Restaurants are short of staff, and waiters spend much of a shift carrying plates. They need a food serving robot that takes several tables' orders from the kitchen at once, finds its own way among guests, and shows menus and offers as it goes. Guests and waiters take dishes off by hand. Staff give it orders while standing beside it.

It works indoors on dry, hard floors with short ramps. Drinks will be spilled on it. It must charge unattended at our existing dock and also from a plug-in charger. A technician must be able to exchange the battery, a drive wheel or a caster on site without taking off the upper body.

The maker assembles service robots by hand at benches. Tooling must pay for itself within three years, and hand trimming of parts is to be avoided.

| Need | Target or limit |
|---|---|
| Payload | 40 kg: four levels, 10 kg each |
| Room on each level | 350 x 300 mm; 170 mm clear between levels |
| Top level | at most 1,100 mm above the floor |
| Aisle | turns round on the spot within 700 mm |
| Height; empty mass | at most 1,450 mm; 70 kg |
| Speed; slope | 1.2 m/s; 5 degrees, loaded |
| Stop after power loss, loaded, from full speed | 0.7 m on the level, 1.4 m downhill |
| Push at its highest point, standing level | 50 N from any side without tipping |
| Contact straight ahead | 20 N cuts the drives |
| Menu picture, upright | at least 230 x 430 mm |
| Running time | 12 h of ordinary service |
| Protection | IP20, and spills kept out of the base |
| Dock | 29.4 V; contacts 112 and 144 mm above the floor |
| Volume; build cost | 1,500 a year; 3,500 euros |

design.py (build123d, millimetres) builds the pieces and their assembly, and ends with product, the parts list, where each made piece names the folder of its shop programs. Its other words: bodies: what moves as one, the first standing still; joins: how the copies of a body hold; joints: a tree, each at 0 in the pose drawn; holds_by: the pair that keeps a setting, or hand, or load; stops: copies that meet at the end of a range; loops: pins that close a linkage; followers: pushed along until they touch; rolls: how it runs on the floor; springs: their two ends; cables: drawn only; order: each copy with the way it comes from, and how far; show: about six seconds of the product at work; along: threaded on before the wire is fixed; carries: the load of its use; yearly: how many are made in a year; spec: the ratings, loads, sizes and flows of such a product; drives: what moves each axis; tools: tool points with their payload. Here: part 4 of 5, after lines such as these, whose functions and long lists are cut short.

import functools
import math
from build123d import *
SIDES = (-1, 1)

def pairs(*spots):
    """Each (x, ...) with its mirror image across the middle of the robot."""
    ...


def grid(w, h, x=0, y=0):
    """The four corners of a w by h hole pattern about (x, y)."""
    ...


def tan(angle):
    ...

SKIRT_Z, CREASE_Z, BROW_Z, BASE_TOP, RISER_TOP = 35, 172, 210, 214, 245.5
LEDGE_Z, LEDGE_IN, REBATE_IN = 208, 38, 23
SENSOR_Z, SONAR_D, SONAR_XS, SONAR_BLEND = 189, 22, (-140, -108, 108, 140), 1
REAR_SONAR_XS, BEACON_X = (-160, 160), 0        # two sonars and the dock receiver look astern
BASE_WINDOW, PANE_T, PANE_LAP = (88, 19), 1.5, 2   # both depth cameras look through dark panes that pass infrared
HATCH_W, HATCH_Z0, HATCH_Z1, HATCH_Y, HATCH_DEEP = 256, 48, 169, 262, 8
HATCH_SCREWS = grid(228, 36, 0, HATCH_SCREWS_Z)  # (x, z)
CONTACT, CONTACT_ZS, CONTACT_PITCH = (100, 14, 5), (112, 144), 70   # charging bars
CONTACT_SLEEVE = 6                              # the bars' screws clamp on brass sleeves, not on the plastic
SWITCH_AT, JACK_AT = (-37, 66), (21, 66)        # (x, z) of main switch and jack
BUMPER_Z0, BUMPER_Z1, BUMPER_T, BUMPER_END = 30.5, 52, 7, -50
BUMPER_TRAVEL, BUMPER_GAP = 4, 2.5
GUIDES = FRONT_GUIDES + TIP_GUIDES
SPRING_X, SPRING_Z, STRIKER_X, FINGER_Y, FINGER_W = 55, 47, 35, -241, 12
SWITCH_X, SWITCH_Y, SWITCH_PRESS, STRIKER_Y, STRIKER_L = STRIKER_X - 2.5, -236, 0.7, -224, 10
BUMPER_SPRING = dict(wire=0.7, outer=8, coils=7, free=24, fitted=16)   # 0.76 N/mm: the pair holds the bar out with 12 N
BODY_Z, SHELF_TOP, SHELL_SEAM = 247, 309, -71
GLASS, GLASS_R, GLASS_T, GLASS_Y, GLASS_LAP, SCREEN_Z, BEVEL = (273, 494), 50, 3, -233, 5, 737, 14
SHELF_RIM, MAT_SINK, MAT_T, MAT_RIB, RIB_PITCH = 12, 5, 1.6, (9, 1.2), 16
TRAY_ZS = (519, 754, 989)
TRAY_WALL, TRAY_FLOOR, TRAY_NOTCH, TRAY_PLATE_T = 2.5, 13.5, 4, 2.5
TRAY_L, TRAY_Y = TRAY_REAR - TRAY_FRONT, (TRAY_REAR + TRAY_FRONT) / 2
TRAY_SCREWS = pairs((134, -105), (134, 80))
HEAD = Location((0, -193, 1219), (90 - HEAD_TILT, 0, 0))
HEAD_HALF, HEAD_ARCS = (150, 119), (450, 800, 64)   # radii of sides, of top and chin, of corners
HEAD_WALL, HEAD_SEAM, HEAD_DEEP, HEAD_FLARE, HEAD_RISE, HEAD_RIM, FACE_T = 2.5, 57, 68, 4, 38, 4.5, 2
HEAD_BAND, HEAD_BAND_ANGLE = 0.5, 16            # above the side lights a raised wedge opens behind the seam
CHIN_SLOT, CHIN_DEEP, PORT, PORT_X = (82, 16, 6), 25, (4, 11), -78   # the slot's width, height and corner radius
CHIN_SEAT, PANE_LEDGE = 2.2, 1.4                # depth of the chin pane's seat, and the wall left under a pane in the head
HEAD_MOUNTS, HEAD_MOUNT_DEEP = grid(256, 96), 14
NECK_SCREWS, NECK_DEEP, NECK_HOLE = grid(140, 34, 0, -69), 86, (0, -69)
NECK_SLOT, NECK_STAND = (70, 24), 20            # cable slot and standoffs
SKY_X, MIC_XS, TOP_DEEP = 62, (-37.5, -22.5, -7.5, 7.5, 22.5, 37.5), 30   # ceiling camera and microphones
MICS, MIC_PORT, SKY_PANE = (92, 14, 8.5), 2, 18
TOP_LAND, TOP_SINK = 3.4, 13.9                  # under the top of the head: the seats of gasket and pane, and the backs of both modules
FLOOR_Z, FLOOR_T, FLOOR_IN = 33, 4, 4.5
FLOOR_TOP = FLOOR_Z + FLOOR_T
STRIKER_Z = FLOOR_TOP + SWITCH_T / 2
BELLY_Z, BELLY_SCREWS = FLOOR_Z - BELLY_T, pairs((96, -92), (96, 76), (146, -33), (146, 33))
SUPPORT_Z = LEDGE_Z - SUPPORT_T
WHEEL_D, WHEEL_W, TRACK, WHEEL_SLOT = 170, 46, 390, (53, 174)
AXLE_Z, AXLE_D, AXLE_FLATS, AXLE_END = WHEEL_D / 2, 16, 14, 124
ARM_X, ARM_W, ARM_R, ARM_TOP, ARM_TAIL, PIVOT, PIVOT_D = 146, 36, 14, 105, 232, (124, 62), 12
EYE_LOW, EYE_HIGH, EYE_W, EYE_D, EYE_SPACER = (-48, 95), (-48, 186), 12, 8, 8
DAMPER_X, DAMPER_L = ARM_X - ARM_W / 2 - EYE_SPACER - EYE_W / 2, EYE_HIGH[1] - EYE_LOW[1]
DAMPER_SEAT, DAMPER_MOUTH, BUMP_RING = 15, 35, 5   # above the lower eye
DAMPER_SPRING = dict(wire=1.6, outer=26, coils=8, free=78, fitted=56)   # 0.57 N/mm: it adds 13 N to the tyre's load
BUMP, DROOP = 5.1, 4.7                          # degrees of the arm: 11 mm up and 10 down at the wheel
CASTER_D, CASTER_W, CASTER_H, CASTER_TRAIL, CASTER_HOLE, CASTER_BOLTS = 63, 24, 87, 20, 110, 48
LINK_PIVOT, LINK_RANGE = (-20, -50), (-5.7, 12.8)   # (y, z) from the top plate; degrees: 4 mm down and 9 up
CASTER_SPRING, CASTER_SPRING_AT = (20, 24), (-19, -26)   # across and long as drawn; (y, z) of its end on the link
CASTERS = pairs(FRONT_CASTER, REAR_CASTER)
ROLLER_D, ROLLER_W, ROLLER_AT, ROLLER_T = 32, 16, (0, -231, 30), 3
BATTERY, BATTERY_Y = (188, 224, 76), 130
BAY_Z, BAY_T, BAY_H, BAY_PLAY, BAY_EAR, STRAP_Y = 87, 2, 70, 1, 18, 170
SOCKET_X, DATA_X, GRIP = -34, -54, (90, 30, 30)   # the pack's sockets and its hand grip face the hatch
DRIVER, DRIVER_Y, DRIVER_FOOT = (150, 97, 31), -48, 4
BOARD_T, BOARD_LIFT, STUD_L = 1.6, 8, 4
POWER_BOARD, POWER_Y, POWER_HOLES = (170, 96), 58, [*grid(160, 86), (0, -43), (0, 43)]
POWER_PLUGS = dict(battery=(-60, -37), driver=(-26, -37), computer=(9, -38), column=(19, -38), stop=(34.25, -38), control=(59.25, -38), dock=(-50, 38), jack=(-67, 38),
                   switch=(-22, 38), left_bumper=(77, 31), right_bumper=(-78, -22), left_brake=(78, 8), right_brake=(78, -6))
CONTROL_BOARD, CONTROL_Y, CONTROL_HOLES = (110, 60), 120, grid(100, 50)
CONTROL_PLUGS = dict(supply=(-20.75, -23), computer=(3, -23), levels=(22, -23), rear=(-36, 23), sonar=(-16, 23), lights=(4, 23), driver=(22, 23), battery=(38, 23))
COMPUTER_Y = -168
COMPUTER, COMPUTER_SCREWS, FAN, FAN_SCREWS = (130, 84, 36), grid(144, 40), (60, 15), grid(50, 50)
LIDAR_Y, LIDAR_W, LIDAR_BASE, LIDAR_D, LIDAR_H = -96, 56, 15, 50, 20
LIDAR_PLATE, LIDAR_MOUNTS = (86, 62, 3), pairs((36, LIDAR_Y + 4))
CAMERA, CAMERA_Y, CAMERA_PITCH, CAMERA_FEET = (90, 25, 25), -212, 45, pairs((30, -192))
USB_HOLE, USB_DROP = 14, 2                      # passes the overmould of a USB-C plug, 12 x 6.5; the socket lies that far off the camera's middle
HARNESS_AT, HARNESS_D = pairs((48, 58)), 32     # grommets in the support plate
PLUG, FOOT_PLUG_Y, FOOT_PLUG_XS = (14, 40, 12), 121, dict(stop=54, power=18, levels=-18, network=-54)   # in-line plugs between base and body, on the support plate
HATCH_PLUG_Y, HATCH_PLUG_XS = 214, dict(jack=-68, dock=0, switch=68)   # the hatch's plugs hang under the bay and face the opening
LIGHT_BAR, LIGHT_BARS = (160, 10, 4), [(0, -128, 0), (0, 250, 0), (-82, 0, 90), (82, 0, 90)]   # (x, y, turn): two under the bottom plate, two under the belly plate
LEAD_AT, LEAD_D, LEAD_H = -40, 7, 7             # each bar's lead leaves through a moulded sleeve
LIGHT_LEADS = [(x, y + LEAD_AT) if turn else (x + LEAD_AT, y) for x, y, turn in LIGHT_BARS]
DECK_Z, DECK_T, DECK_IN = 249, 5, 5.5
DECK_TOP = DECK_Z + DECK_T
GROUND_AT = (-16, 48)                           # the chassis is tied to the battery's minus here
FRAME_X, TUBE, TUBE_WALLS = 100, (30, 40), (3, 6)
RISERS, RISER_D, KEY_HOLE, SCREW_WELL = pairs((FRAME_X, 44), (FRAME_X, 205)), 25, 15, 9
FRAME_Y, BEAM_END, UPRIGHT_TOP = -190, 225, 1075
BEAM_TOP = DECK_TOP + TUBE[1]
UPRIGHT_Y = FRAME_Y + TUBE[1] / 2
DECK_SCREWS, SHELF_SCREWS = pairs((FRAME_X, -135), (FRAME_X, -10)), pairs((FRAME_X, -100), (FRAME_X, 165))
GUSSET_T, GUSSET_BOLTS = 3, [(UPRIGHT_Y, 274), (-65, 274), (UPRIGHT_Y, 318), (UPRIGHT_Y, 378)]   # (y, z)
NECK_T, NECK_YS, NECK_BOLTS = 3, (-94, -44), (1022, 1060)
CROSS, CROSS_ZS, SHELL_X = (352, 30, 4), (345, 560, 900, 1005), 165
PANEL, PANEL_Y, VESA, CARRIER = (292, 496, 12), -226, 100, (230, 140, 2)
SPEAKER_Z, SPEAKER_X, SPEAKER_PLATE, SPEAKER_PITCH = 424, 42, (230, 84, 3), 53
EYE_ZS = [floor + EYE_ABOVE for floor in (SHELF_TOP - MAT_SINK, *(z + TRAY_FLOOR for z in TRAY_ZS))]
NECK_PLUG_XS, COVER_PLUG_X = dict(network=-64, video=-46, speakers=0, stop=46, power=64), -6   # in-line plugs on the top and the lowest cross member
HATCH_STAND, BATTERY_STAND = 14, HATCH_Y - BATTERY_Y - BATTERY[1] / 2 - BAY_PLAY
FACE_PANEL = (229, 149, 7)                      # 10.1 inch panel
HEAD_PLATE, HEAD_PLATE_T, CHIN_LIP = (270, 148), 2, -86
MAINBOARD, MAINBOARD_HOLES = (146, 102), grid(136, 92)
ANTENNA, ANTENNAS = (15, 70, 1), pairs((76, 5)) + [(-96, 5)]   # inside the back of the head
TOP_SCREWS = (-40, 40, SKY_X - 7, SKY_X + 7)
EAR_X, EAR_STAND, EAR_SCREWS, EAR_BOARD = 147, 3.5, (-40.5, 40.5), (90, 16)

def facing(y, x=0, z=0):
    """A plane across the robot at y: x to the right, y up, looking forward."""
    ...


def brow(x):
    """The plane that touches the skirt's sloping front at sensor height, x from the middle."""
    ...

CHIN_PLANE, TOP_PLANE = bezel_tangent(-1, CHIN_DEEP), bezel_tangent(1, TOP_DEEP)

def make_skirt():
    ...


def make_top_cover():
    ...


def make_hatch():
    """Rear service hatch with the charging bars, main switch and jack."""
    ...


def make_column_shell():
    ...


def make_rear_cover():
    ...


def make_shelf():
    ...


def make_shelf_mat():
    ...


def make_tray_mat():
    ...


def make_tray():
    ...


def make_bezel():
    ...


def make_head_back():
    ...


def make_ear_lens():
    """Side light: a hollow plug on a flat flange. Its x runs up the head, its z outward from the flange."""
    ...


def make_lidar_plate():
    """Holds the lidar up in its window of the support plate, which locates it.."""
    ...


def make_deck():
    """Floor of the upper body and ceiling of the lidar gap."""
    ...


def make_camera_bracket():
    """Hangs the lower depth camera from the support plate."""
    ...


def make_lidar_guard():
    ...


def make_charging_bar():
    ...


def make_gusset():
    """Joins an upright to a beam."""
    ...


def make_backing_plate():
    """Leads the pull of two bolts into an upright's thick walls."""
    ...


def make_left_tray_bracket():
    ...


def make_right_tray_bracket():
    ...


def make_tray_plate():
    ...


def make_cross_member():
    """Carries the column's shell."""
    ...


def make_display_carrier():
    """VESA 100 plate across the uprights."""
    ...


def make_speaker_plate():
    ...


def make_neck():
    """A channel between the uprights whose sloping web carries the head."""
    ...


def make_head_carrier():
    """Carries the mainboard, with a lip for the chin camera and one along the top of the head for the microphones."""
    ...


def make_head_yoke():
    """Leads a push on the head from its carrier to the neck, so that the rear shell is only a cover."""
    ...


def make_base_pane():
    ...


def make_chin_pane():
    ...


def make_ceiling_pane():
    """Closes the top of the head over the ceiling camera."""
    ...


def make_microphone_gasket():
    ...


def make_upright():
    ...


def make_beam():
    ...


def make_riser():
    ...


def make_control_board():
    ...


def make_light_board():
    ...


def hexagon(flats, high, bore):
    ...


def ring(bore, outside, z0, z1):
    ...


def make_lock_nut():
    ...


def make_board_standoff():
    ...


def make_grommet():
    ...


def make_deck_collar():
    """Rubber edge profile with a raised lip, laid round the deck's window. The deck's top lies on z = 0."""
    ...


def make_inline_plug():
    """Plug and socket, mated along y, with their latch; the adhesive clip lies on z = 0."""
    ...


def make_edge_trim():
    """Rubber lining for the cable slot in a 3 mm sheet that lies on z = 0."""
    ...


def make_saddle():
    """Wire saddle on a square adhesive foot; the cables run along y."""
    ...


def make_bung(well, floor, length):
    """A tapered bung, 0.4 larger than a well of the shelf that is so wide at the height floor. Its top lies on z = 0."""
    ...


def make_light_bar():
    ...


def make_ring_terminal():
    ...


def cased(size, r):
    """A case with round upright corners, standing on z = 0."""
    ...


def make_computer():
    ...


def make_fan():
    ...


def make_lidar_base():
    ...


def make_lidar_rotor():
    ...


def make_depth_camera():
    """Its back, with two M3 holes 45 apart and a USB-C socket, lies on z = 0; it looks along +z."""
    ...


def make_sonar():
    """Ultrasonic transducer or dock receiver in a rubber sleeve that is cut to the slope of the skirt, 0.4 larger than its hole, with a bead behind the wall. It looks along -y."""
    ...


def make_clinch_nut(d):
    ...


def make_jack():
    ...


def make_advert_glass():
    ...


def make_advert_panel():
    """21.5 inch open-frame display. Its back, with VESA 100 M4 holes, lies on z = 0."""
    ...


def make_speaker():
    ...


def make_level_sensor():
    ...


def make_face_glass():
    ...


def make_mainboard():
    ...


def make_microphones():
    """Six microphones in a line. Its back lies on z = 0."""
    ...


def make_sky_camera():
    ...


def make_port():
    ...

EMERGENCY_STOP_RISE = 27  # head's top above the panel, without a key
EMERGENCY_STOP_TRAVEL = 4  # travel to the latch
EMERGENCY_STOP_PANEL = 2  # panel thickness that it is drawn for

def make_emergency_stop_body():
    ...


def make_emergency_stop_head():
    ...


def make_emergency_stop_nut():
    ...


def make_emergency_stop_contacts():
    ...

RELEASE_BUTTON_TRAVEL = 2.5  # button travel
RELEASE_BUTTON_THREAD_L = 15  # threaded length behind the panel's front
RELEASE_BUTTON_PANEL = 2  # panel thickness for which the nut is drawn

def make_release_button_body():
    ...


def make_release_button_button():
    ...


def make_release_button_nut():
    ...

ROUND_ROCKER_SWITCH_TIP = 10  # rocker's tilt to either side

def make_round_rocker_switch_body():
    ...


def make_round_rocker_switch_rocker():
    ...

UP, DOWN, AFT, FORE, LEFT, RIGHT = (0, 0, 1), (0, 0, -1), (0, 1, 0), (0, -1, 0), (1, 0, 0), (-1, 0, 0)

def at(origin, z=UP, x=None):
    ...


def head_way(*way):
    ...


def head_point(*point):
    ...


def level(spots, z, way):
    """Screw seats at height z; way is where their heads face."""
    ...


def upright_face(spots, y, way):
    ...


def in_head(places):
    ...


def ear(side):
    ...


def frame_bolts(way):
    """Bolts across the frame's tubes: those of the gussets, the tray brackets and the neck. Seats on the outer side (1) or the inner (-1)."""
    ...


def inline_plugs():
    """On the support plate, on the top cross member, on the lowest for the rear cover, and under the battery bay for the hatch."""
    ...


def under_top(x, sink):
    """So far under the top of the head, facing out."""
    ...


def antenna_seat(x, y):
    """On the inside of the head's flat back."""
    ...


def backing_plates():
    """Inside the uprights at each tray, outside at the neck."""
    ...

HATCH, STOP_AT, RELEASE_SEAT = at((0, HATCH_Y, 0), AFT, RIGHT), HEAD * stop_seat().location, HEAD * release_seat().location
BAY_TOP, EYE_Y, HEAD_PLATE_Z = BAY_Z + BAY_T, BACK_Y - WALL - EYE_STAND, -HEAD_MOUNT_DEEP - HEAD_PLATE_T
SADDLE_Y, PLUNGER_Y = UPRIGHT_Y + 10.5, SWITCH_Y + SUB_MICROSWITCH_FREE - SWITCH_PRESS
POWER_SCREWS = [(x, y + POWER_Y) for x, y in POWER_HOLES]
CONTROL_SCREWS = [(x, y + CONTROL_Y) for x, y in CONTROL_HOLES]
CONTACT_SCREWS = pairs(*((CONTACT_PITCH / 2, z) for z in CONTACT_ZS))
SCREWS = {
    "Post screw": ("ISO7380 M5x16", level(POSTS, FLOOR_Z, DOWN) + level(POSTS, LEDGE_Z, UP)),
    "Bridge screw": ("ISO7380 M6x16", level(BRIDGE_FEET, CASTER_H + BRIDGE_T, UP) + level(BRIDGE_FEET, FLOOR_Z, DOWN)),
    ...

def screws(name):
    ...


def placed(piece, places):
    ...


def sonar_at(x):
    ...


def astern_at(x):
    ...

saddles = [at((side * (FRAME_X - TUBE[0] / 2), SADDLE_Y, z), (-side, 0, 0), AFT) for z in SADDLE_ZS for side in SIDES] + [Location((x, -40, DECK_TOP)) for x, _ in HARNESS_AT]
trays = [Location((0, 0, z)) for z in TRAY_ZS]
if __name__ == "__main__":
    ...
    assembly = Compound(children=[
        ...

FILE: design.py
        at((0, CONTROL_Y, SUPPORT_Z - BOARD_LIFT), DOWN, RIGHT) * make_control_board(),  # Control board-1
        *placed(make_board_standoff(), level(POWER_SCREWS, FLOOR_Z, UP) + level(CONTROL_SCREWS, SUPPORT_Z, DOWN) + in_head(level(MAINBOARD_HOLES, HEAD_PLATE_Z, DOWN))),  # Board standoff
        Location((0, COMPUTER_Y, BAY_Z)) * make_computer(),  # Navigation computer-1
        Location((0, COMPUTER_Y, BAY_Z + COMPUTER[2])) * make_fan(),  # Fan-1
        Location((0, 0, SUPPORT_Z - LIDAR_PLATE[2])) * make_lidar_plate(),  # Lidar plate-1
        Location((0, LIDAR_Y, SUPPORT_Z)) * make_lidar_base(),  # Lidar base-1
        Location((0, LIDAR_Y, SUPPORT_Z)) * make_lidar_rotor(),  # Lidar rotor-1
        Location((0, 0, SUPPORT_Z)) * make_camera_bracket(),  # Camera bracket-1
        *placed(make_depth_camera(), [facing(CAMERA_Y, z=SENSOR_Z).location, HEAD * facing(CHIN_LIP, z=-CHIN_DEEP).location]),  # Depth camera
        *placed(make_light_bar(), [Location((x, y, (BELLY_Z if turn else FLOOR_Z) - LIGHT_BAR[2]), (0, 0, turn)) for x, y, turn in LIGHT_BARS]),  # Underglow bar
        Location() * make_skirt(),  # Skirt-1
        Location() * make_top_cover(),  # Top cover-1
        Location((0, 0, BASE_TOP)) * make_lidar_guard(),  # Lidar guard-1
        brow(0).offset(-PANE_T - 0.3).location * make_base_pane(),  # Base pane-1
        *placed(make_sonar(), [sonar_at(x) for x in SONAR_XS] + [astern_at(x) for x in REAR_SONAR_XS]),  # Ultrasonic sensor
        astern_at(BEACON_X) * make_sonar(),  # Dock receiver-1
        HATCH * make_hatch(),  # Hatch-1
        *placed(make_charging_bar(), [HATCH * Pos(0, z) for z in CONTACT_ZS]),  # Charging bar
        *placed(make_ring_terminal(), [at((x, HATCH_Y - 2.5, z), FORE, LEFT) for x, z in CONTACT_SCREWS[::2]] + [at((*GROUND_AT, LEDGE_Z), UP, LEFT)]),  # Ring terminal
        *placed(ring(4.3, 9, 0, 0.8), upright_face(CONTACT_SCREWS[1::2], HATCH_Y - 2.5, FORE)),  # Contact washer
        *placed(ring(4.2, CONTACT_SLEEVE, 0, 2.5), upright_face(CONTACT_SCREWS, HATCH_Y, FORE)),  # Contact sleeve
        HATCH * Pos(*SWITCH_AT) * make_round_rocker_switch_body(),  # Main switch-1
        HATCH * Pos(*SWITCH_AT) * make_round_rocker_switch_rocker(),  # Main switch rocker-1
        *placed(make_clinch_nut(4), upright_face(HATCH_SCREWS, HATCH_Y - HATCH_STAND - BAY_T, FORE) + level(CAMERA_FEET, SUPPORT_Z - 2, DOWN)),  # Clinch nut
        HATCH * Pos(*JACK_AT) * make_jack(),  # Charging jack-1
        HATCH * Pos(*JACK_AT, -6.8) * hexagon(14, 4.3, 12),  # Jack nut-1
        *placed(make_riser(), level(RISERS, LEDGE_Z, UP)),  # Riser
        *placed(make_grommet(), level(HARNESS_AT, LEDGE_Z, UP)),  # Plate grommet
        Location((0, 0, DECK_TOP)) * make_deck_collar(),  # Deck collar-1
        Location((0, 0, DECK_Z)) * make_deck(),  # Deck-1
        *placed(make_beam(), [at((side * FRAME_X, FRAME_Y, DECK_TOP + TUBE[1] / 2), AFT, LEFT) for side in SIDES]),  # Beam
        *placed(make_upright(), [Location((side * FRAME_X, UPRIGHT_Y, BEAM_TOP)) for side in SIDES]),  # Upright
        *placed(make_gusset(), [at((side * FRAME_X + off, 0, 0), LEFT, AFT) for side in SIDES for off in (-TUBE[0] / 2 - GUSSET_T, TUBE[0] / 2)]),  # Gusset
        *placed(make_backing_plate(), backing_plates()),  # Backing plate
        *placed(make_lock_nut(), frame_bolts(-1)),  # Frame nut
        *placed(make_saddle(), saddles),  # Wire saddle
        *placed(make_inline_plug(), inline_plugs()),  # In-line plug
        *placed(make_cross_member(), [facing(FRAME_Y, z=z).location for z in CROSS_ZS]),  # Cross member
        facing(FRAME_Y, z=SPEAKER_Z).location * make_speaker_plate(),  # Speaker plate-1
        *placed(make_speaker(), [at((x, FRAME_Y, z), AFT, LEFT) for x, z in pairs((SPEAKER_X, SPEAKER_Z))]),  # Speaker
        facing(FRAME_Y, z=SCREEN_Z).location * make_display_carrier(),  # Display carrier-1
        facing(FRAME_Y - CARRIER[2], z=SCREEN_Z).location * make_advert_panel(),  # Advertising display-1
        facing(GLASS_Y + GLASS_T, z=SCREEN_Z).location * make_advert_glass(),  # Advertising glass-1
        Location() * make_column_shell(),  # Column shell-1
        Location() * make_rear_cover(),  # Rear cover-1
        *placed(make_level_sensor(), [facing(EYE_Y, z=z).location for z in EYE_ZS]),  # Level sensor
        *placed(cased(ANTENNA, 1), [antenna_seat(x, y) for x, y in ANTENNAS]),  # Antenna
        STOP_AT * make_emergency_stop_body(),  # Stop button body-1
        STOP_AT * make_emergency_stop_head(),  # Stop button head-1
        STOP_AT * Pos(0, 0, EMERGENCY_STOP_PANEL - HEAD_WALL - HEAD_BAND - 0.1) * make_emergency_stop_nut(),  # Stop button nut-1
        STOP_AT * make_emergency_stop_contacts(),  # Stop button contacts-1
        RELEASE_SEAT * make_release_button_body(),  # Brake release-1
        RELEASE_SEAT * make_release_button_button(),  # Brake release button-1
        RELEASE_SEAT * Pos(0, 0, RELEASE_BUTTON_PANEL - HEAD_WALL) * make_release_button_nut(),  # Brake release nut-1
        Location() * make_shelf(),  # Shelf-1
        *placed(make_bung(KEY_HOLE, BEAM_TOP, 8), level(RISERS, SHELF_TOP - MAT_SINK, UP)),  # Shelf plug
        *placed(make_bung(SCREW_WELL, BEAM_TOP + 2.5, 4.5), level(SHELF_SCREWS, SHELF_TOP - MAT_SINK, UP)),  # Screw plug
        Location((0, 0, SHELF_TOP - MAT_SINK)) * make_shelf_mat(),  # Shelf mat-1
        *placed(make_right_tray_bracket(), [Pos(-FRAME_X - TUBE[0] / 2) * place for place in trays]),  # Right tray bracket
        *placed(make_left_tray_bracket(), [Pos(FRAME_X + TUBE[0] / 2) * place for place in trays]),  # Left tray bracket
        *placed(make_tray_plate(), trays),  # Tray plate
        *placed(make_tray(), trays),  # Tray
        *placed(make_tray_mat(), [place * Pos(0, 0, TRAY_FLOOR) for place in trays]),  # Tray mat
        *placed(ring(5, 6, -7, 0), [seat for z in TRAY_ZS for seat in level(TRAY_SCREWS, z + TRAY_PLATE_T, DOWN)]),  # Insert
        HEAD * make_neck(),  # Neck-1
        HEAD * make_head_yoke(),  # Head yoke-1
        *placed(hexagon(8, NECK_STAND, 5), in_head(level(NECK_SCREWS, -NECK_DEEP, UP))),  # Neck standoff
        *placed(make_edge_trim(), [HEAD * Pos(*NECK_HOLE, z) for z in (-NECK_DEEP - NECK_T, NECK_STAND - NECK_DEEP)]),  # Edge trim
        *placed(make_clinch_nut(3), in_head(level(MAINBOARD_HOLES, -HEAD_MOUNT_DEEP, UP))),  # Carrier nut
        HEAD * make_bezel(),  # Head bezel-1
        HEAD * make_head_back(),  # Head back-1
        HEAD * make_face_glass(),  # Face glass-1
        HEAD * Pos(0, 0, -FACE_T - FACE_PANEL[2]) * cased(FACE_PANEL, 1),  # Face display-1
        HEAD * make_head_carrier(),  # Head carrier-1
        HEAD * at((0, 0, HEAD_PLATE_Z - BOARD_LIFT), DOWN, LEFT) * make_mainboard(),  # Interface computer-1
        under_top(0, TOP_SINK) * make_microphones(),  # Microphone array-1
        under_top(0, TOP_SINK - MICS[2]) * make_microphone_gasket(),  # Microphone gasket-1
        under_top(SKY_X, TOP_SINK) * make_sky_camera(),  # Ceiling camera-1
        under_top(SKY_X, TOP_LAND) * make_ceiling_pane(),  # Ceiling pane-1
        HEAD * CHIN_PLANE.offset(-CHIN_SEAT).location * make_chin_pane(),  # Chin pane-1
        HEAD * facing(2.5 - HEAD_HALF[1], PORT_X, -CHIN_DEEP).location * make_port(),  # Service port-1
        *placed(make_ear_lens(), [ear(side) for side in SIDES]),  # Side light lens
        *placed(make_light_board(), [ear(side) * Pos(0, 0, -2 - EAR_STAND - BOARD_T) for side in SIDES]),  # Light board
        *screws("Post screw"),  # Post screw
        *screws("Bridge screw"),  # Bridge screw
        *screws("Fork screw"),  # Fork screw
        *screws("Buffer screw"),  # Buffer screw
        *screws("Belly screw"),  # Belly screw
        *screws("Caster screw"),  # Caster screw
        *screws("Tail screw"),  # Tail screw
        *screws("Foot screw"),  # Foot screw
        *screws("Cap screw"),  # Cap screw
        *screws("Hanger screw"),  # Hanger screw
        *screws("Roller screw"),  # Roller screw
        *screws("Seat screw"),  # Seat screw
        *screws("Spring guide screw"),  # Spring guide screw
        *screws("Switch screw"),  # Switch screw
        *screws("Guide screw"),  # Guide screw
        *screws("Tip screw"),  # Tip screw
        *screws("Bay screw"),  # Bay screw
        *screws("Driver screw"),  # Driver screw
        *screws("Computer screw"),  # Computer screw
        *screws("Fan screw"),  # Fan screw
        *screws("Board screw"),  # Board screw
        *screws("Lidar screw"),  # Lidar screw
        *screws("Lidar plate screw"),  # Lidar plate screw
        *screws("Camera foot screw"),  # Camera foot screw
        *screws("Camera screw"),  # Camera screw
        *screws("Ledge screw"),  # Ledge screw
        *screws("Cover screw"),  # Cover screw
        *screws("Guard screw"),  # Guard screw
        *screws("Hatch screw"),  # Hatch screw
        *screws("Contact screw"),  # Contact screw
        *screws("Riser screw"),  # Riser screw
        *screws("Beam screw"),  # Beam screw
        *screws("Deck screw"),  # Deck screw
        *screws("Ground screw"),  # Ground screw
        *screws("Frame bolt"),  # Frame bolt
        *screws("Cross screw"),  # Cross screw
        *screws("Plate screw"),  # Plate screw
        *screws("Display screw"),  # Display screw
        *screws("Speaker screw"),  # Speaker screw
        *screws("Shell screw"),  # Shell screw
        *screws("Rear cover screw"),  # Rear cover screw
        *screws("Sensor screw"),  # Sensor screw
        *screws("Shelf screw"),  # Shelf screw
        *screws("Tray screw"),  # Tray screw
        *screws("Neck screw"),  # Neck screw
        *screws("Yoke screw"),  # Yoke screw
        *screws("Head screw"),  # Head screw
        *screws("Carrier screw"),  # Carrier screw
        *screws("Microphone screw"),  # Microphone screw
        *screws("Light screw"),  # Light screw
    ])


# ---------------------------------------------------------------- the product

def copies(name, *numbers):
    return [f"{name}-{k}" for k in numbers]


def first(name, count):
    return copies(name, *range(1, count + 1))


def made(name, material, finish, **more):
    return {name: {"folder": name.lower().replace(" ", "_"), "material": material, "finish": finish, **more}}


def bought(name, unit, material, finish, grams, *threads, **more):
    return {name: {"bought": unit, "material": material, "finish": finish, "grams": grams, **({"threads": list(threads)} if threads else {}), **more}}


PITCH = {3: 0.5, 4: 0.7, 5: 0.8, 6: 1, 12: 1, 16: 1}


def thread(d, z0, z1, x=0, y=0, male=False):
    return {"male": male, "d": d, "pitch": PITCH[d], "from": [x, y, z0], "to": [x, y, z1]}


def put(names, way=UP, travel=60, **more):
    return {"put": [names] if isinstance(names, str) else names, "from": list(way), "travel": travel, **more}


def drive_in(name, *numbers, sunk=2):
    """Steps that drive the screws of that name, each along its own axis; they come from so far outside their seat."""
    standard, places = SCREWS[name]
    steps = {}
    for k in numbers or range(1, len(places) + 1):
        steps.setdefault(tuple(round(v, 6) for v in Plane(places[k - 1]).z_dir), []).append(f"{name}-{k}")
    return [put(names, way, float(standard.split("x")[1]) + sunk) for way, names in steps.items()]


def nuts_on(*numbers):
    return [put(copies("Frame nut", *(k for k in numbers if k % 2 == odd)), way, 15) for odd, way in ((1, LEFT), (0, RIGHT))]


def bolt_up(*numbers):
    """Frame bolts go in from the outside, their nuts on from the middle."""
    return [*drive_in("Frame bolt", *numbers), *nuts_on(*numbers)]


def group(name, *steps):
    return {"group": name, "steps": list(steps)}


def cable(d, colour, *corners, end="frame"):
    """A cable along straight runs, bent round each corner. If it ends on another body, its last bend hangs free."""
    spots = [Vector(p) for p in corners]
    ways = [(b - a).normalized() for a, b in zip(spots, spots[1:])]
    through = [("frame", spots[0], ways[0])]
    for spot, before, after in list(zip(spots[1:], ways, ways[1:]))[:None if end == "frame" else -1]:
        cut = 3.6 * d * tan(before.get_angle(after) / 2)
        through += [("frame", spot - before * cut, before), ("frame", spot + after * cut, after)]
    through.append((end, spots[-1], ways[-1]))
    return {"d": d, "finish": f"{colour} rubber", "through": [[body, [round(v, 2) for v in spot], [round(v, 4) for v in way]] for body, spot, way in through]}


def power_plug(name, z, off=0):
    """From a plug of the power board up to height z."""
    x, y = POWER_PLUGS[name]
    return [(x + off, y + POWER_Y, high) for high in (FLOOR_Z + BOARD_LIFT + BOARD_T, z)]


def control_plug(name, z, off=0):
    """From a plug of the control board down to height z."""
    x, y = CONTROL_PLUGS[name]
    return [(off - x, y + CONTROL_Y, high) for high in (SUPPORT_Z - BOARD_LIFT - BOARD_T, z)]


def foot_plug(name, end, off=0):
    """Where a lead enters (-1) or leaves (1) an in-line plug on the support plate."""
    return FOOT_PLUG_XS[name] + off, FOOT_PLUG_Y + end * PLUG[1] / 2, LEDGE_Z + PLUG[2] / 2


def hatch_plug(name, end, off):
    """The same for one under the battery bay."""
    return HATCH_PLUG_XS[name] + off, HATCH_PLUG_Y + end * PLUG[1] / 2, BAY_Z - PLUG[2] / 2


def bar_plug(x, z, end):
    """Where a lead enters from below (-1) or leaves (1) an in-line plug on a cross member."""
    return x, FRAME_Y + PLUG[2] / 2, z + end * PLUG[1] / 2


def over_driver(lane):
    """Forward over the driver and up, so that the belly plate can be lowered 100 mm with its plugs in."""
    return [(lane, -75, LOOP_Z), (lane, -75, OVER)]


def to_foot(name, lane, off=0):
    """Over the battery, up through a grommet and back into a foot plug."""
    x, y, z = foot_plug(name, -1, off)
    return [(lane, HARNESS_AT[0][1] - 2, OVER), (lane, HARNESS_AT[0][1] - 2, z + 22), (x, y - 9, z), (x, y, z)]


def up_the_body(name, lane, lane_x, lane_y, off=0):
    """From a foot plug up through the deck's window and forward under the shelf to the column's foot. The loop lets the body be lifted 100 mm and unplugged."""
    x, y, z = foot_plug(name, 1, off)
    return [(x, y, z), (x, y + 32, z), (x, y + 32, UNDER_SHELF), (lane, 0, UNDER_SHELF), (lane, -110, UNDER_SHELF), (lane_x, lane_y, UNDER_SHELF)]


def to_hatch(name, off):
    """From the power board back under the battery bay into a hatch plug."""
    x, y, z = hatch_plug(name, -1, off)
    return [*power_plug(name, 66, off), (x, y - 48, 66), (x, y - 20, z), (x, y, z)]


def hatch_tail(name, off, end):
    """From a hatch plug in a loop under the bay to a terminal on the hatch."""
    x, y, z = hatch_plug(name, 1, off)
    return [(x, y, z), (x, y + 12, z), (x, y + 12, z - 20), (x, y - 64, z - 20), (end[0], y - 64, end[2]), end]


def dock_tail(off, y, high, way):
    """From the dock's plug up behind the battery at y, and in a loop down (-1) or up (1) to a charging bar."""
    x, _, z = start = hatch_plug("dock", 1, off)
    return [start, (x, 254, z - 6), (x, y, high - 14 * way), (54, y, high - 14 * way), (54, 253, high + 14 * way), (-19, BAR_Y, high)]


def to_neck(name, lane_x, lane_y, off=0):
    """From a lane up the column into a neck plug."""
    x, y, z = bar_plug(NECK_PLUG_XS[name] + off, CROSS_ZS[-1], -1)
    return [(lane_x, lane_y, z - 45), (x, y, z - 14), (x, y, z)]


def head_run(*points):
    return [head_point(*point) for point in points]


def through_neck(name, x, off=0, inside=None):
    """A tail of the head: from its neck plug through the neck's slot to a socket of the interface computer, or on along inside."""
    start = Vector(bar_plug(NECK_PLUG_XS[name] + off, CROSS_ZS[-1], 1))
    run = head_run((x, NECK_HOLE[1], -112), *(inside or [(x, NECK_HOLE[1], -60), (max(-22, min(x, 22)), -SOCKET_Y, SOCKET_Z)]))
    return [start, start + Vector(0, 0, 11), (x, run[0][1], run[0][2] - 24), *run]


def point_on(place, x, y, z):
    return (place * Pos(x, y, z)).position


LOOP_Z, OVER, UNDER_SHELF, LANE_Y = 76, BAY_TOP + BATTERY[2] + 12, DECK_TOP + 20, UPRIGHT_Y + 13   # where the harness runs
SOCKET_Y, SOCKET_Z, SENSOR_BACK = 44, HEAD_PLATE_Z - BOARD_LIFT - 9, EYE_Y - BOARD_T
COMPUTER_BACK, DISPLAY_BACK, BAR_Y = COMPUTER_Y + COMPUTER[1] / 2, FRAME_Y - CARRIER[2], HATCH_Y - 4.7
HANDS = ((1, "right", -1), (2, "left", 1))
CORNERS = ("front right", "front left", "rear right", "rear left")
STEEL, SHEET_ALUMINIUM, BLACK, WHITE = "mild steel S235", "aluminium 5052-H32", "black paint", "#f3f3f5 plastic"

MOTOR = "brushless hub motor 6.5 inch, 24 V 200 W, 7 N m, with Hall sensors, 1024-line encoder, spring-applied brake 24 V 7 W, 6.5 N m, and solid tyre"
CASTER = "spring-loaded swivel castor, top plate 60 x 60, 63 x 24 polyurethane, 50 kg, polyurethane spring, 30 N/mm over 13 mm, with end stops"
DAMPER = "oil damper for a coil spring, 91 between eyes at mid stroke, stroke 32"
ROLLER = "fixed guard roller 32 x 16 in a bracket, 80 kg"
SWITCH = "subminiature microswitch 20 x 10 x 6.4, 5 A 250 V, solder"
LIDAR = "time-of-flight lidar 25 m, 10 Hz, 5 V 2 W, with its brushless motor"
STOP = "emergency stop button 16 mm, 30 mm head, twist release, 2 NC"
ROCKER = "round rocker switch, hole 23, on-off, 16 A 250 V"
RELEASE = "panel push button 16 mm, momentary, flush, 3 A"
JACK = "DC barrel socket, panel 5.5 x 2.5, M12, 30 V 8 A"
STOP_OUT, STOP_IN = tuple(Plane(STOP_AT).z_dir), tuple(-Plane(STOP_AT).z_dir)
RELEASE_OUT, RELEASE_IN = tuple(Plane(RELEASE_SEAT).z_dir), tuple(-Plane(RELEASE_SEAT).z_dir)
OUT, BACK_IN, CHIN, CROWN = head_way(*UP), head_way(*DOWN), head_way(*FORE), head_way(*TOP_PLANE.z_dir)


def drive_steps(k, hand, side):
    inward, outward = (-side, 0, 0), (side, 0, 0)
    return [
        group(f"{hand} damper", put([f"Damper body-{k}", f"Damper rod-{k}", f"Bump ring-{k}"]), put(f"Damper spring-{k}", DOWN, 90), put(f"Damper seat-{k}", AFT, 30)),
        group(f"{hand} drive", put(f"Swing arm-{k}"), put(f"Pivot bush-{2 * k - 1}", RIGHT, 15), put(f"Pivot bush-{2 * k}", LEFT, 15), put(f"Caster foot-{k}", DOWN, 10), *drive_in("Foot screw", 2 * k - 1, 2 * k),
              put([f"Motor stator-{k}", f"Motor rotor-{k}", f"Tyre-{k}"], outward), put(f"Axle cap-{k}", DOWN, 20), *drive_in("Cap screw", *range(4 * k - 3, 4 * k + 1)),
              put(f"Eye spacer-{k}", inward, 15), put(f"@{hand} damper", inward, 30), put(copies("Eye screw", k, k + 2), inward, 34), put(f"Eye spacer-{k + 2}", outward, 22),
              put(f"Damper hanger-{k}", outward, 20), put(f"Eye nut-{k}", outward, 12)),
        put(f"@{hand} drive", UP, 200), put(f"Pivot pin-{k}", outward, 55), put(f"Circlip-{k}", inward, 10)]


def tray_steps(k):
    return [group(f"tray {k}", put(f"Tray-{k}"), put(copies("Insert", *range(4 * k - 3, 4 * k + 1)), DOWN, 10), put(f"Tray plate-{k}", DOWN, 20)),
            put(f"@tray {k}", AFT, 420), *drive_in("Tray screw", *range(4 * k - 3, 4 * k + 1)), put(f"Tray mat-{k}", UP, 20)]


product = {
    "name": "Restaurant serving robot",
    "yearly": 1500,
    "pieces": {
        **made("Bottom plate", STEEL, BLACK), **made("Belly plate", SHEET_ALUMINIUM, "aluminium"), **made("Support plate", "structural steel S355", "zinc steel"), **made("Post", "aluminium 6061-T6", "aluminium"),
        **made("Caster bridge", STEEL, "zinc steel"), **made("Caster foot", STEEL, "zinc steel"), **made("Pivot fork", "aluminium 6063-T6", "aluminium"), **made("Pivot pin", "stainless steel 303", "stainless steel"),
        **made("Swing arm", "aluminium 6061-T6", "aluminium"), **made("Axle cap", "aluminium 6061-T6", "aluminium"), **made("Damper hanger", STEEL, "zinc steel"),
        **made("Damper spring", "spring steel", "blackened steel"), **made("Bumper spring", "stainless steel 304", "stainless steel"),
        **made("Bumper carrier", STEEL, BLACK), **made("Bumper band", "structural steel S355", BLACK), **made("Bumper shoe", STEEL, BLACK),
        **made("Bumper", "rubber EPDM", "#3c4044 rubber"), **made("Bumper guide", "brass C360", "brass"),
        **made("Spring seat", STEEL, "zinc steel"), **made("Battery bay", STEEL, "zinc steel"), **made("Battery strap", STEEL, "zinc steel"),
        **made("Camera bracket", STEEL, "zinc steel"), **made("Lidar plate", SHEET_ALUMINIUM, "aluminium"), **made("Lidar guard", SHEET_ALUMINIUM, BLACK),
        **made("Power board", "FR4", "green"), **made("Control board", "FR4", "green"), **made("Light board", "FR4", "white"),
        **made("Skirt", "ABS", WHITE), **made("Top cover", "ABS", WHITE), **made("Hatch", "PC-ABS V0", WHITE), **made("Base pane", "acrylic", "#6c6c72 plastic"),
        **made("Charging bar", "brass C260", "nickel"), **made("Riser", "free-cutting steel 11SMnPb30", "zinc steel"), **made("Deck", SHEET_ALUMINIUM, "dark grey paint"),
        **made("Beam", "aluminium 6063-T6", "aluminium"), **made("Upright", "aluminium 6063-T6", "aluminium"), **made("Cross member", SHEET_ALUMINIUM, "aluminium"),
        **made("Gusset", STEEL, "zinc steel"), **made("Backing plate", STEEL, "zinc steel"), **made("Speaker plate", SHEET_ALUMINIUM, "aluminium"), **made("Display carrier", STEEL, "zinc steel"), **made("Neck", STEEL, "zinc steel"),
        **made("Column shell", "ABS", WHITE), **made("Rear cover", "ABS", "#dcdce2 plastic"), **made("Shelf", "ABS", WHITE), **made("Shelf mat", "silicone", "#b9b9c3 plastic"),
        **made("Left tray bracket", STEEL, "#8d8c97 paint"), **made("Right tray bracket", STEEL, "#8d8c97 paint"), **made("Tray plate", SHEET_ALUMINIUM, "dark grey paint"),
        **made("Tray", "PC-ABS", "#b4b5bf plastic"), **made("Tray mat", "silicone", "#c2c3cc plastic"),
        **made("Head bezel", "ABS", WHITE), **made("Head back", "ABS", WHITE), **made("Head carrier", STEEL, "zinc steel"), **made("Head yoke", SHEET_ALUMINIUM, "aluminium"),
        **made("Chin pane", "acrylic", "#1c1c1e plastic"), **made("Ceiling pane", "acrylic", "clear"), **made("Microphone gasket", "foam", "black rubber"), **made("Side light lens", "PC", "#7ff5f0 plastic"),
        **bought("Motor stator", MOTOR, "steel", "steel", 2100), **bought("Motor rotor", MOTOR, "aluminium", "dark grey paint", 1000), **bought("Tyre", MOTOR, "rubber", "black rubber", 500),
        **bought("Caster plate", CASTER, "zinc steel", "zinc steel", 100), **bought("Caster fork", CASTER, "zinc steel", "zinc steel", 150), **bought("Caster link", CASTER, "zinc steel", "zinc steel", 60),
        **bought("Caster spring", CASTER, "polyurethane rubber", "red rubber", 8), **bought("Caster wheel", CASTER, "polyurethane", "dark grey plastic", 80),
        **bought("Guard roller bracket", ROLLER, "zinc steel", "zinc steel", 45), **bought("Guard roller", ROLLER, "polyurethane", "dark grey plastic", 20),
        **bought("Damper body", DAMPER, "aluminium", "black paint", 35), **bought("Damper rod", DAMPER, "steel", "chrome", 30), **bought("Damper seat", DAMPER, "steel", "zinc steel", 12),
        **bought("Bump ring", DAMPER, "rubber", "black rubber", 1),
        **bought("Droop buffer", "rubber buffer 20 x 23, one tapped hole M6", "rubber", "black rubber", 14, thread(6, 0, 7)),
        **bought("Pivot bush", "flanged composite bush 12 x 14 x 12, flange 20", "mild steel strip with sintered bronze and PTFE lining", "tin-plated steel", 4.9),
        **bought("Circlip", "shaft circlip DIN 471 12 x 1, groove 11.5 x 1.1", "spring steel", "blackened steel", 0.5, flexible=True),
        **bought("Eye screw", "shoulder screw 8 x 20, M6, ISO 7379, 12.9, with locking patch", "steel", "blackened steel", 15, thread(6, -11, 0, male=True)),
        **bought("Eye spacer", "spacer sleeve 8.2 x 12 x 8", "brass", "brass", 4),
        "Dowel": {"bought": "ISO2338 4x8"}, "Eye nut": {"bought": "ISO7040 M6"}, "Frame nut": {"bought": "ISO7040 M6"},
        "Striker screw": {"bought": "ISO4026 M3x10"}, "Striker nut": {"bought": "ISO4032 M3"}, "Carrier nut": {"bought": "CLINCH M3"}, "Insert": {"bought": "INSERT M5x7"}, "Contact washer": {"bought": "ISO7089 M4"},
        **bought("Bumper switch", SWITCH, "pbt", "black plastic", 1.3), **bought("Switch plunger", SWITCH, "pbt", "red plastic", 0.02), **bought("Switch terminals", SWITCH, "brass", "silver-plated", 0.28),
        **bought("Bay standoff", "hexagon standoff M4 x 50, female-female, 7 across flats", "brass", "brass", 13, thread(4, 0, 50)),
        **bought("Bridge standoff", "hexagon standoff M6 x 50, female-female, 10 across flats", "steel", "zinc steel", 26, thread(6, 0, CASTER_H - FLOOR_TOP)),
        **bought("Board standoff", "hexagon standoff M3 x 8 + 4, male-female, 5.5 across flats", "brass", "brass", 1.6, thread(3, -STUD_L, 0, male=True), thread(3, 1.5, BOARD_LIFT)),
        **bought("Neck standoff", "hexagon standoff M5 x 20, female-female, 8 across flats", "steel", "zinc steel", 6, thread(5, 0, NECK_STAND)),
        **bought("Contact sleeve", "spacer sleeve 4.2 x 6 x 2.5", "brass", "brass", 0.3), **bought("Tip sleeve", "spacer sleeve 3.2 x 4.5 x 2", "brass", "brass", 0.13),
        **bought("Battery pad", "self-adhesive pad 40 x 14 x 1.5, soft polyurethane foam, 10 kPa at 30%", "foam", "black rubber", 0.1),
        **bought("Heat pad", "self-adhesive heat-conducting pad 40 x 40 x 8, soft insulating silicone, 3 W/mK", "silicone", "grey rubber", 38),
        **bought("Edge trim", "rubber edge trim for a slot 70 x 24, 3 mm panel", "rubber", "black rubber", 3),
        **bought("Shelf plug", "tapered rubber bung 16", "rubber", "grey rubber", 1), **bought("Screw plug", "tapered rubber bung 10", "rubber", "grey rubber", 0.3),
        **bought("In-line plug", "keyed, latching in-line plug and socket in a self-adhesive clip", "pa6", "black plastic", 6),
        **bought("Wire saddle", "self-adhesive wire saddle, 16 x 23 inside", "pa6", "white plastic", 2),
        **bought("Battery", "lithium iron phosphate battery pack 25.6 V 25 Ah, 40 A, with hand grip, protection board, thermistor and charge gauge on CAN", "battery cells", "#1f5fbf plastic", 5400),
        **bought("Motor driver", "dual hub motor servo driver 24 V, 2 x 15 A (30 A peak), CAN", "aluminium", "black paint", 450),
        **bought("Navigation computer", "navigation computer 12 V 20 W with inertial unit and heat sink", "aluminium", "dark grey paint", 480, *(thread(3, COMPUTER[2] - 8, COMPUTER[2], x, y) for x, y in FAN_SCREWS)),
        **bought("Fan", "axial fan 60 x 60 x 15, 12 V 1.5 W", "pbt", "black plastic", 40),
        **bought("Lidar base", LIDAR, "aluminium", "black paint", 110), **bought("Lidar rotor", LIDAR, "pc", "black plastic", 45),
        **bought("Depth camera", "depth camera 90 x 25 x 25, USB, 5 V 2 W", "aluminium", "dark grey paint", 75, *(thread(3, 0, 6, x) for x, in pairs((CAMERA_PITCH / 2,)))),
        **bought("Ultrasonic sensor", "ultrasonic sensor 40 kHz, 5 V, in a rubber sleeve 22", "rubber", "#2a2b2f rubber", 10),
        **bought("Dock receiver", "two-channel infrared dock receiver, 5 V, in a rubber sleeve 22", "rubber", "#2a2b2f rubber", 8),
        **bought("Underglow bar", "LED light bar in a silicone diffuser, cyan, 12 V 1 W, self-adhesive", "silicone", "#40f0f5 plastic", 9),
        **bought("Ring terminal", "ring terminal M4, 2.5 mm2", "copper", "tin", 1),
        **bought("Main switch", ROCKER, "pa6", "black plastic", 6), **bought("Main switch rocker", ROCKER, "pc", "black plastic", 2.5), "Clinch nut": {"bought": "CLINCH M4"},
        **bought("Brake release", RELEASE, "stainless steel 304", "stainless steel", 13.7, thread(16, -RELEASE_BUTTON_THREAD_L, 0, male=True)),
        **bought("Brake release button", RELEASE, "stainless steel 304", "stainless steel", 2.3), **bought("Brake release nut", RELEASE, "brass", "nickel", 2.4, thread(16, -5, -2)),
        **bought("Charging jack", JACK, "pa6", "black plastic", 2.6, thread(12, -14, 0, male=True)), **bought("Jack nut", JACK, "brass", "nickel", 2, thread(12, 0, 4.3)),
        **bought("Plate grommet", "rubber grommet for a 32 mm hole, 4 mm panel", "rubber", "black rubber", 4),
        **bought("Deck collar", "rubber edge trim with a 10 mm sealing lip, 5 mm panel, 494 long, ends glued", "rubber", "black rubber", 32),
        **bought("Speaker", "full-range loudspeaker 66 x 66 x 33, 4 ohm, 10 W", "zinc steel", "dark grey paint", 140),
        **bought("Advertising display", "open-frame LCD 21.5 inch, 12 V 18 W, VESA 100", "steel", "black paint", 2700, *(thread(4, 0, 8, x, y) for x, y in grid(VESA, VESA))),
        **bought("Advertising glass", "tempered cover glass 273 x 494 x 3, tinted", "glass", "#17123f paint", 1000),
        **bought("Level sensor", "infrared distance sensor module, 5 V 0.1 W", "FR4", "black plastic", 2),
        **bought("Antenna", "self-adhesive antenna 70 x 15, WLAN and 4G", "pet", "black plastic", 2),
        **bought("Stop button body", STOP, "pa6", "yellow plastic", 5, thread(16, -9.5, -0.5, male=True)), **bought("Stop button head", STOP, "pa6", "red plastic", 6),
        **bought("Stop button nut", STOP, "pa6", "grey plastic", 1.5, thread(16, -5.9, -2)), **bought("Stop button contacts", STOP, "pa6", "grey plastic", 5),
        **bought("Face glass", "touch cover glass 290 x 228 x 2, black", "glass", "#0e0e10 paint", 300),
        **bought("Face display", "LCD panel 10.1 inch, 5 V 3 W", "steel", "black paint", 260),
        **bought("Interface computer", "Android mainboard 12 V 8 W with heat sink, radios and 2 x 10 W amplifier", "FR4", "green plastic", 160),
        **bought("Microphone array", "six-microphone array module, USB, 5 V", "abs", "black plastic", 15, *(thread(3, 0, 5, x) for x in TOP_SCREWS[:2])),
        **bought("Ceiling camera", "wide-angle camera module, USB, 5 V 1 W", "abs", "black plastic", 8, *(thread(3, 0, 5, x - SKY_X) for x in TOP_SCREWS[2:])),
        **bought("Service port", "USB-C panel socket on a lead", "pbt", "dark grey plastic", 2),
        **{name: {"bought": standard} for name, (standard, _) in SCREWS.items()},
    },
    "bodies": {
        "frame": ["Bottom plate-1"],
        **{f"{hand} arm": [f"Swing arm-{k}", f"Axle cap-{k}", f"Motor stator-{k}", f"Eye screw-{k}", f"Eye spacer-{k}", f"Caster foot-{k}", f"Caster plate-{k + 2}",
                           *(name for piece, count in (("Pivot bush", 2), ("Foot screw", 2), ("Cap screw", 4), ("Caster screw", 2), ("Tail screw", 2)) for name in first(piece, count * k)[-count:])] for k, hand, _ in HANDS},
        **{f"{hand} wheel": [f"Motor rotor-{k}", f"Tyre-{k}"] for k, hand, _ in HANDS},
        **{f"{hand} damper": [f"Damper body-{k}"] for k, hand, _ in HANDS},
        **{f"{hand} damper rod": [f"Damper rod-{k}", f"Damper seat-{k}", f"Bump ring-{k}"] for k, hand, _ in HANDS},
        **{f"{hand} plunger": [f"Switch plunger-{k}"] for k, hand, _ in HANDS},
        **{f"{corner} fork": [f"Caster fork-{k}"] for k, corner in enumerate(CORNERS, 1)},
        **{f"{corner} link": [f"Caster link-{k}"] for k, corner in enumerate(CORNERS, 1)},
        **{f"{corner} caster": [f"Caster wheel-{k}"] for k, corner in enumerate(CORNERS, 1)},
        "guard roller": ["Guard roller-1"],
        "bumper": ["Bumper carrier-1", "Bumper band-1", *first("Bumper shoe", 2), "Bumper-1", *first("Tip screw", 2), *first("Tip sleeve", 2), *first("Striker screw", 2), *first("Striker nut", 2)],
        "lidar": ["Lidar rotor-1"],
        "stop button": ["Stop button head-1"],
        "main switch": ["Main switch rocker-1"],
        "brake release": ["Brake release button-1"],
    },
    "joins": [
        *([f"Pivot bush-{k}", f"Swing arm-{(k + 1) // 2}", "press"] for k in range(1, 5)),
        *([f"Insert-{k}", f"Tray-{(k + 3) // 4}", "press"] for k in range(1, 13)),   # knurled and set with heat
        *([name, "Shelf-1", "press"] for name in first("Shelf plug", 4) + first("Screw plug", 4)),
        *([f"Dowel-{k}", "Bottom plate-1" if k <= 4 else f"Upright-{1 + (k > 10)}", "press"] for k in range(1, 17)),
        *([name, "Bumper band-1", "weld"] for name in ("Bumper carrier-1", *first("Bumper shoe", 2))),   # MIG stitches from below
        *([name, "Head carrier-1", "press"] for name in first("Carrier nut", 4)),
        *([name, "Skirt-1", "press"] for name in (*first("Ultrasonic sensor", 6), "Dock receiver-1")),
        # Bars, saddles, plug clips, pads, antennas, gasket, panes and both glasses stick by adhesive tape, the face display by optical resin
        *([f"Underglow bar-{k}", "Bottom plate-1" if k <= 2 else "Belly plate-1", "glue"] for k in range(1, 5)),
        *([f"Wire saddle-{k}", f"Upright-{2 - k % 2}" if k <= 6 else "Deck-1", "glue"] for k in range(1, 9)),
        ["Heat pad-1", "Belly plate-1", "glue"], ["Battery pad-1", "Battery strap-1", "glue"], ["Battery pad-2", "Battery-1", "glue"], ["Battery pad-3", "Battery-1", "glue"],
        *([f"In-line plug-{k}", name, "glue"] for k, name in enumerate(4 * ["Support plate-1"] + 5 * ["Cross member-4"] + ["Cross member-1"] + 3 * ["Battery bay-1"], 1)),
        *([name, "Head back-1", "glue"] for name in first("Antenna", 3)),
        *([name, "Head bezel-1", "glue"] for name in ("Face glass-1", "Chin pane-1", "Ceiling pane-1", "Service port-1", *first("Side light lens", 2))),
        *([f"Tray mat-{k}", f"Tray-{k}", "rests"] for k in (1, 2, 3)),
        ["Shelf mat-1", "Shelf-1", "rests"], ["Face display-1", "Face glass-1", "glue"], ["Advertising glass-1", "Column shell-1", "glue"], ["Base pane-1", "Skirt-1", "glue"],
        ["Bumper-1", "Bumper band-1", "glue"], ["Main switch-1", "Hatch-1", "snap"], ["Microphone gasket-1", "Microphone array-1", "glue"],
        *([f"Clinch nut-{k}", "Battery bay-1" if k <= 4 else "Camera bracket-1", "press"] for k in range(1, 7)),
    ],
    "joints": [
        # The floor, under its wheel and its caster, holds each arm at 0.
        *(joint for k, hand, side in HANDS for joint in (
            {"name": f"{hand} suspension", "type": "hinge", "on": "frame", "moves": f"{hand} arm", "at": [side * ARM_X, *PIVOT], "axis": RIGHT, "range": [-DROOP, BUMP], "holds_by": "load"},
            {"name": f"{hand} wheel", "type": "hinge", "on": f"{hand} arm", "moves": f"{hand} wheel", "at": [side * TRACK / 2, 0, AXLE_Z], "axis": LEFT},
            {"name": f"{hand} damper swing", "type": "hinge", "on": "frame", "moves": f"{hand} damper", "at": [side * DAMPER_X, *EYE_HIGH], "axis": LEFT},
            {"name": f"{hand} damper stroke", "type": "slide", "on": f"{hand} damper", "moves": f"{hand} damper rod", "at": [side * DAMPER_X, *EYE_LOW], "axis": UP},
            {"name": f"{hand} bumper switch", "type": "slide", "on": "frame", "moves": f"{hand} plunger", "at": [side * STRIKER_X, PLUNGER_Y, STRIKER_Z], "axis": AFT, "range": [-0.3, SWITCH_PRESS]})),
        *(joint for corner, on, (x, y) in zip(CORNERS, ("frame", "frame", "right arm", "left arm"), CASTERS) for joint in (
            {"name": f"{corner} swivel", "type": "hinge", "on": on, "moves": f"{corner} fork", "at": [x, y, CASTER_H], "axis": UP},
            {"name": f"{corner} springing", "type": "hinge", "on": f"{corner} fork", "moves": f"{corner} link", "at": [x, y + LINK_PIVOT[0], CASTER_H + LINK_PIVOT[1]], "axis": LEFT, "range": LINK_RANGE, "holds_by": "load"},
            {"name": f"{corner} caster", "type": "hinge", "on": f"{corner} link", "moves": f"{corner} caster", "at": [x, y + CASTER_TRAIL, CASTER_D / 2], "axis": LEFT})),
        {"name": "guard roller", "type": "hinge", "on": "frame", "moves": "guard roller", "at": ROLLER_AT, "axis": LEFT},
        {"name": "bumper", "type": "slide", "on": "frame", "moves": "bumper", "at": [0, GUIDES[0][1], BUMPER_Z0 + 1], "axis": AFT, "range": [0, BUMPER_TRAVEL]},
        {"name": "lidar", "type": "hinge", "on": "frame", "moves": "lidar", "at": [0, LIDAR_Y, SUPPORT_Z + LIDAR_BASE], "axis": UP},
        # The button latches when pressed and is twisted to free it
        {"name": "stop button", "type": "slide", "on": "frame", "moves": "stop button", "at": tuple(point_on(STOP_AT, 0, 0, EMERGENCY_STOP_RISE)), "axis": STOP_IN, "range": [0, EMERGENCY_STOP_TRAVEL]},
        {"name": "brake release", "type": "slide", "on": "frame", "moves": "brake release", "at": tuple(RELEASE_SEAT.position), "axis": RELEASE_IN, "range": [0, RELEASE_BUTTON_TRAVEL]},
        {"name": "main switch", "type": "hinge", "on": "frame", "moves": "main switch", "at": [-SWITCH_AT[0], HATCH_Y, SWITCH_AT[1]], "axis": LEFT, "range": [0, 2 * ROUND_ROCKER_SWITCH_TIP]},
    ],
    "loops": [{"between": [f"{hand} damper rod", f"{hand} arm"], "at": [side * DAMPER_X, *EYE_LOW], "axis": LEFT} for _, hand, side in HANDS],
    "followers": [{"joint": f"{hand} bumper switch", "between": [f"Switch plunger-{k}", f"Striker screw-{k}"], "toward": 1} for k, hand, _ in HANDS],
    "stops": [
        *({"joint": f"{hand} suspension", "at": BUMP, "between": [f"Bump ring-{k}", f"Damper body-{k}"]} for k, hand, _ in HANDS),
        *({"joint": f"{hand} suspension", "at": -DROOP, "between": [f"Axle cap-{k}", f"Droop buffer-{k}"]} for k, hand, _ in HANDS),
        *({"joint": "bumper", "at": end, "between": ["Bumper carrier-1", "Bumper guide-1"]} for end in (0, BUMPER_TRAVEL)),
    ],
    "springs": [
        *({"copy": f"Damper spring-{k}", "from": [f"{hand} damper rod", [side * DAMPER_X, EYE_LOW[0], EYE_LOW[1] + DAMPER_SEAT]],
           "to": [f"{hand} damper", [side * DAMPER_X, EYE_LOW[0], EYE_LOW[1] + DAMPER_SEAT + DAMPER_SPRING["fitted"]]]} for k, hand, side in HANDS),
        *({"copy": f"Bumper spring-{k}", "from": ["bumper", [side * SPRING_X, FINGER_Y, SPRING_Z]], "to": ["frame", [side * SPRING_X, FINGER_Y + BUMPER_SPRING["fitted"], SPRING_Z]]} for k, _, side in HANDS),
        *({"copy": f"Caster spring-{k}", "from": [f"{corner} link", [x, y + CASTER_SPRING_AT[0], CASTER_H + CASTER_SPRING_AT[1]]],
           "to": [f"{corner} fork", [x, y + CASTER_SPRING_AT[0] - CASTER_SPRING[1], CASTER_H + CASTER_SPRING_AT[1]]]} for k, (corner, (x, y)) in enumerate(zip(CORNERS, CASTERS), 1)),
    ],
    "rolls": {"along": FORE, "wheels": [*([f"{hand} wheel", f"Tyre-{k}"] for k, hand, _ in HANDS), *([f"{corner} caster", f"Caster wheel-{k}"] for k, corner in enumerate(CORNERS, 1))]},
    # The two brakes give 153 N against the slope's 87 N. Without power they stop the loaded robot from 1.2 m/s in 0.5 m on the level and 1.1 m down the slope, on a grip of 0.53.
    # They slow it by 2.5 m/s2 empty, 2.1 with only the top tray loaded and 1.5 fully loaded; the rear casters stay down to 2.6, 2.4 and 2.7. The controller brakes at 1 at most.
    # The tipping line runs through the front casters' wheels, 147 ahead of the empty robot's centre of gravity: it takes 4.1 m/s2, or 73 N at the head.
    "drives": [*({"joint": f"{hand} wheel", "by": [f"Motor stator-{k}", f"Motor rotor-{k}"], "rated": 7, "peak": 15, "speed": 810, "brake": True} for k, hand, _ in HANDS),
               {"joint": "lidar", "by": ["Lidar base-1", "Lidar rotor-1"], "rated": 0.01, "peak": 0.02, "speed": 3600}],
    # Fully loaded the centre of gravity stands 490 high; on 10 degrees, facing up or down, the upper casters still carry 100 N or more.
    "tools": [*({"on": f"Tray-{k}", "at": [0, TRAY_Y, z + TRAY_FLOOR], "payload_kg": 10} for k, z in enumerate(TRAY_ZS, 1)), {"on": "Shelf-1", "at": [0, TRAY_Y, SHELF_TOP - MAT_SINK], "payload_kg": 10}],
    "carries": [{"on": [name], "newtons": 100} for name in (*first("Tray", 3), "Shelf-1")],
    # Rails
    #   25.6 V, 30 A fuse: battery > power board > relay > motor driver, 17 A rated and 30 A peak > each hub motor with its Hall sensors and encoder
    #   25.6 V, 7.5 A fuse: main switch > the three converters; > 1.5 A fuse > stop button > the stop rail
    #   stop rail: > stop chain > both relay coils; > brake relay or brake release button > both brakes, 0.31 A each; > 0.375 A fuse > the driver's precharge
    #   12 V base, 3 A: navigation computer (it feeds its fan, and the lidar and lower camera by USB), underglow through the control board
    #   12 V column, 5 A: advertising display, interface computer (it feeds face display, side lights, speakers, microphones and both head cameras)
    #   5 V, 3 A: control board, six sonars, dock receiver, level sensors
    #   29.4 V, 8 A in: charging bars > 10 A fuse > diode > battery, and the same again from the jack; the control board senses both
    # Stop chain: the stop button, either bumper switch, the watchdog timer, a charger in the jack or the brake release drops both relays. They cut the driver's supply
    # and its enable, on which the motors coast, and let the brakes close; a diode lets braking current back to the battery. The button also cuts the precharge
    # and, by its second contact, the enable. To back away from what it has touched, the control board bridges the bumper switches for a second at a time, never the button.
    # The release opens the brakes only while it is held, with the main switch on and the stop button out; the control board senses it.
    # Data: navigation computer > USB > control board > CAN > driver and the battery's charge gauge; Ethernet to the head; video to the column.
    # Body, head, rear cover and hatch are wired apart and join by in-line plugs, each with the contacts of its lead; they pass the grommets and the neck's slot one by one.
    # Each lead ends in a plug; those on boards and units, and the single cores of a many-core cable, are not drawn
    "cables": [
        # Battery and drives
        *(cable(4, colour, *power_plug("battery", LOOP_Z, off), (SOCKET_X + off, 120, LOOP_Z), (SOCKET_X + off, 250, LOOP_Z), (SOCKET_X + off, 250, BAY_TOP + 4)) for colour, off in (("red", -3.6), ("black", 3.6))),
        *(cable(4, colour, *power_plug("driver", 78, off), (off - 26, -9, 78), (off - 26, -9, FLOOR_Z + DRIVER[2] - 8)) for colour, off in (("red", 3.6), ("black", -3.6))),
        *(cable(6, "black", (side * 63, -78, 52), (side * 90, -78, 52), (side * 84, 0, AXLE_Z + 1.3), (side * AXLE_END, 0, AXLE_Z + 1.3), end=f"{hand} arm") for _, hand, side in HANDS),
        *(cable(2.5, "orange", *power_plug(f"{hand}_brake", z), (side * 74, -50, z), (side * 96, -50, z), (side * 92, 0, AXLE_Z - 3.1), (side * AXLE_END, 0, AXLE_Z - 3.1), end=f"{hand} arm")
          for (_, hand, side), z in zip(HANDS, (82, 72))),
        cable(3, "grey", *control_plug("battery", 179), (DATA_X, 170, 179), (DATA_X, 248, 179), (DATA_X, 248, BAY_TOP + 14)),
        cable(3, "grey", *control_plug("driver", 182), (-70, 143, 182), (-70, -90, 182), (-70, -90, 90), (-53, -40, 90), (-53, -40, FLOOR_Z + DRIVER[2])),
        # Hatch: its tails are long enough to be plugged in with the hatch held 120 mm off
        *(cable(d, colour, *to_hatch(name, off)) for d, name, colours in ((3.5, "dock", ("red", "black")), (2.5, "jack", ("red", "black")), (2.5, "switch", ("red", "red"))) for colour, off in zip(colours, (-2, 2))),
        cable(3.5, "red", *dock_tail(-2, 252.5, CONTACT_ZS[0], -1)), cable(3.5, "black", *dock_tail(2, 248.5, CONTACT_ZS[1], 1)),
        *(cable(2.5, colour, *hatch_tail("jack", off, (-JACK_AT[0], HATCH_Y - 18.5, z))) for colour, off, z in (("red", -2, 66), ("black", 2, 62))),
        *(cable(2.5, "red", *hatch_tail("switch", off, (-SWITCH_AT[0], HATCH_Y - 25, z))) for off, z in ((-2, 62.5), (2, 69.5))),
        # Bumper switches and underglow
        *(cable(3, "yellow", *power_plug(f"{hand}_bumper", 68), (side * 93, 10, 68), (side * 93, -30, 41), (side * 93, -100, 41), (side * (SWITCH_X + 8), -100, 58),
                (side * (SWITCH_X + 8), SWITCH_Y - 7, 58), (side * (SWITCH_X + 8), SWITCH_Y - 7, STRIKER_Z + 1.6)) for _, hand, side in HANDS),
        *(cable(2, "white", *control_plug("lights", 177, off), (x, 126, 177), (x, 126, 56), *run, (*hole, 56), (*hole, under + LEAD_H))
          for off, x, run, hole, under in zip((-3, -1, 1, 3), (-110, -107.5, -105, -102.5),
                                              ([(-100, 106, 56), (-100, -102, 62), (LEAD_AT, -102, 62)], [(LEAD_AT, 126, 56)], [(-97, 106, 56), (-97, -20, 56)], [(97, 122, 56), (97, -20, 56)]),
                                              LIGHT_LEADS, (FLOOR_Z, FLOOR_Z, BELLY_Z, BELLY_Z))),
        # Navigation
        cable(4, "red", *power_plug("computer", LOOP_Z), (12, -40, LOOP_Z), (12, -40, 150), (12, -100, 150), (12, -100, 100), (12, COMPUTER_BACK, 100)),
        cable(2, "red", (FAN[0] / 2, -165, 133), (45, -165, 133), (45, -165, BAY_Z + COMPUTER[2])),
        cable(4, "black", (0, COMPUTER_BACK, 105), (0, LIDAR_Y, 105), (0, LIDAR_Y, SUPPORT_Z)),
        cable(4, "black", (0, CAMERA_Y, SENSOR_Z - USB_DROP), (0, -185, SENSOR_Z - USB_DROP), (-48, -185, 165), (-48, -185, BAY_Z + COMPUTER[2])),
        cable(4, "black", *control_plug("computer", OVER), (-16, -60, OVER), (-16, -100, 105), (-16, COMPUTER_BACK, 105)),
        cable(5, "grey", *power_plug("control", LOOP_Z), (62, -70, LOOP_Z), (62, -70, 174), (62, 97, 174), *control_plug("supply", 174)[::-1]),
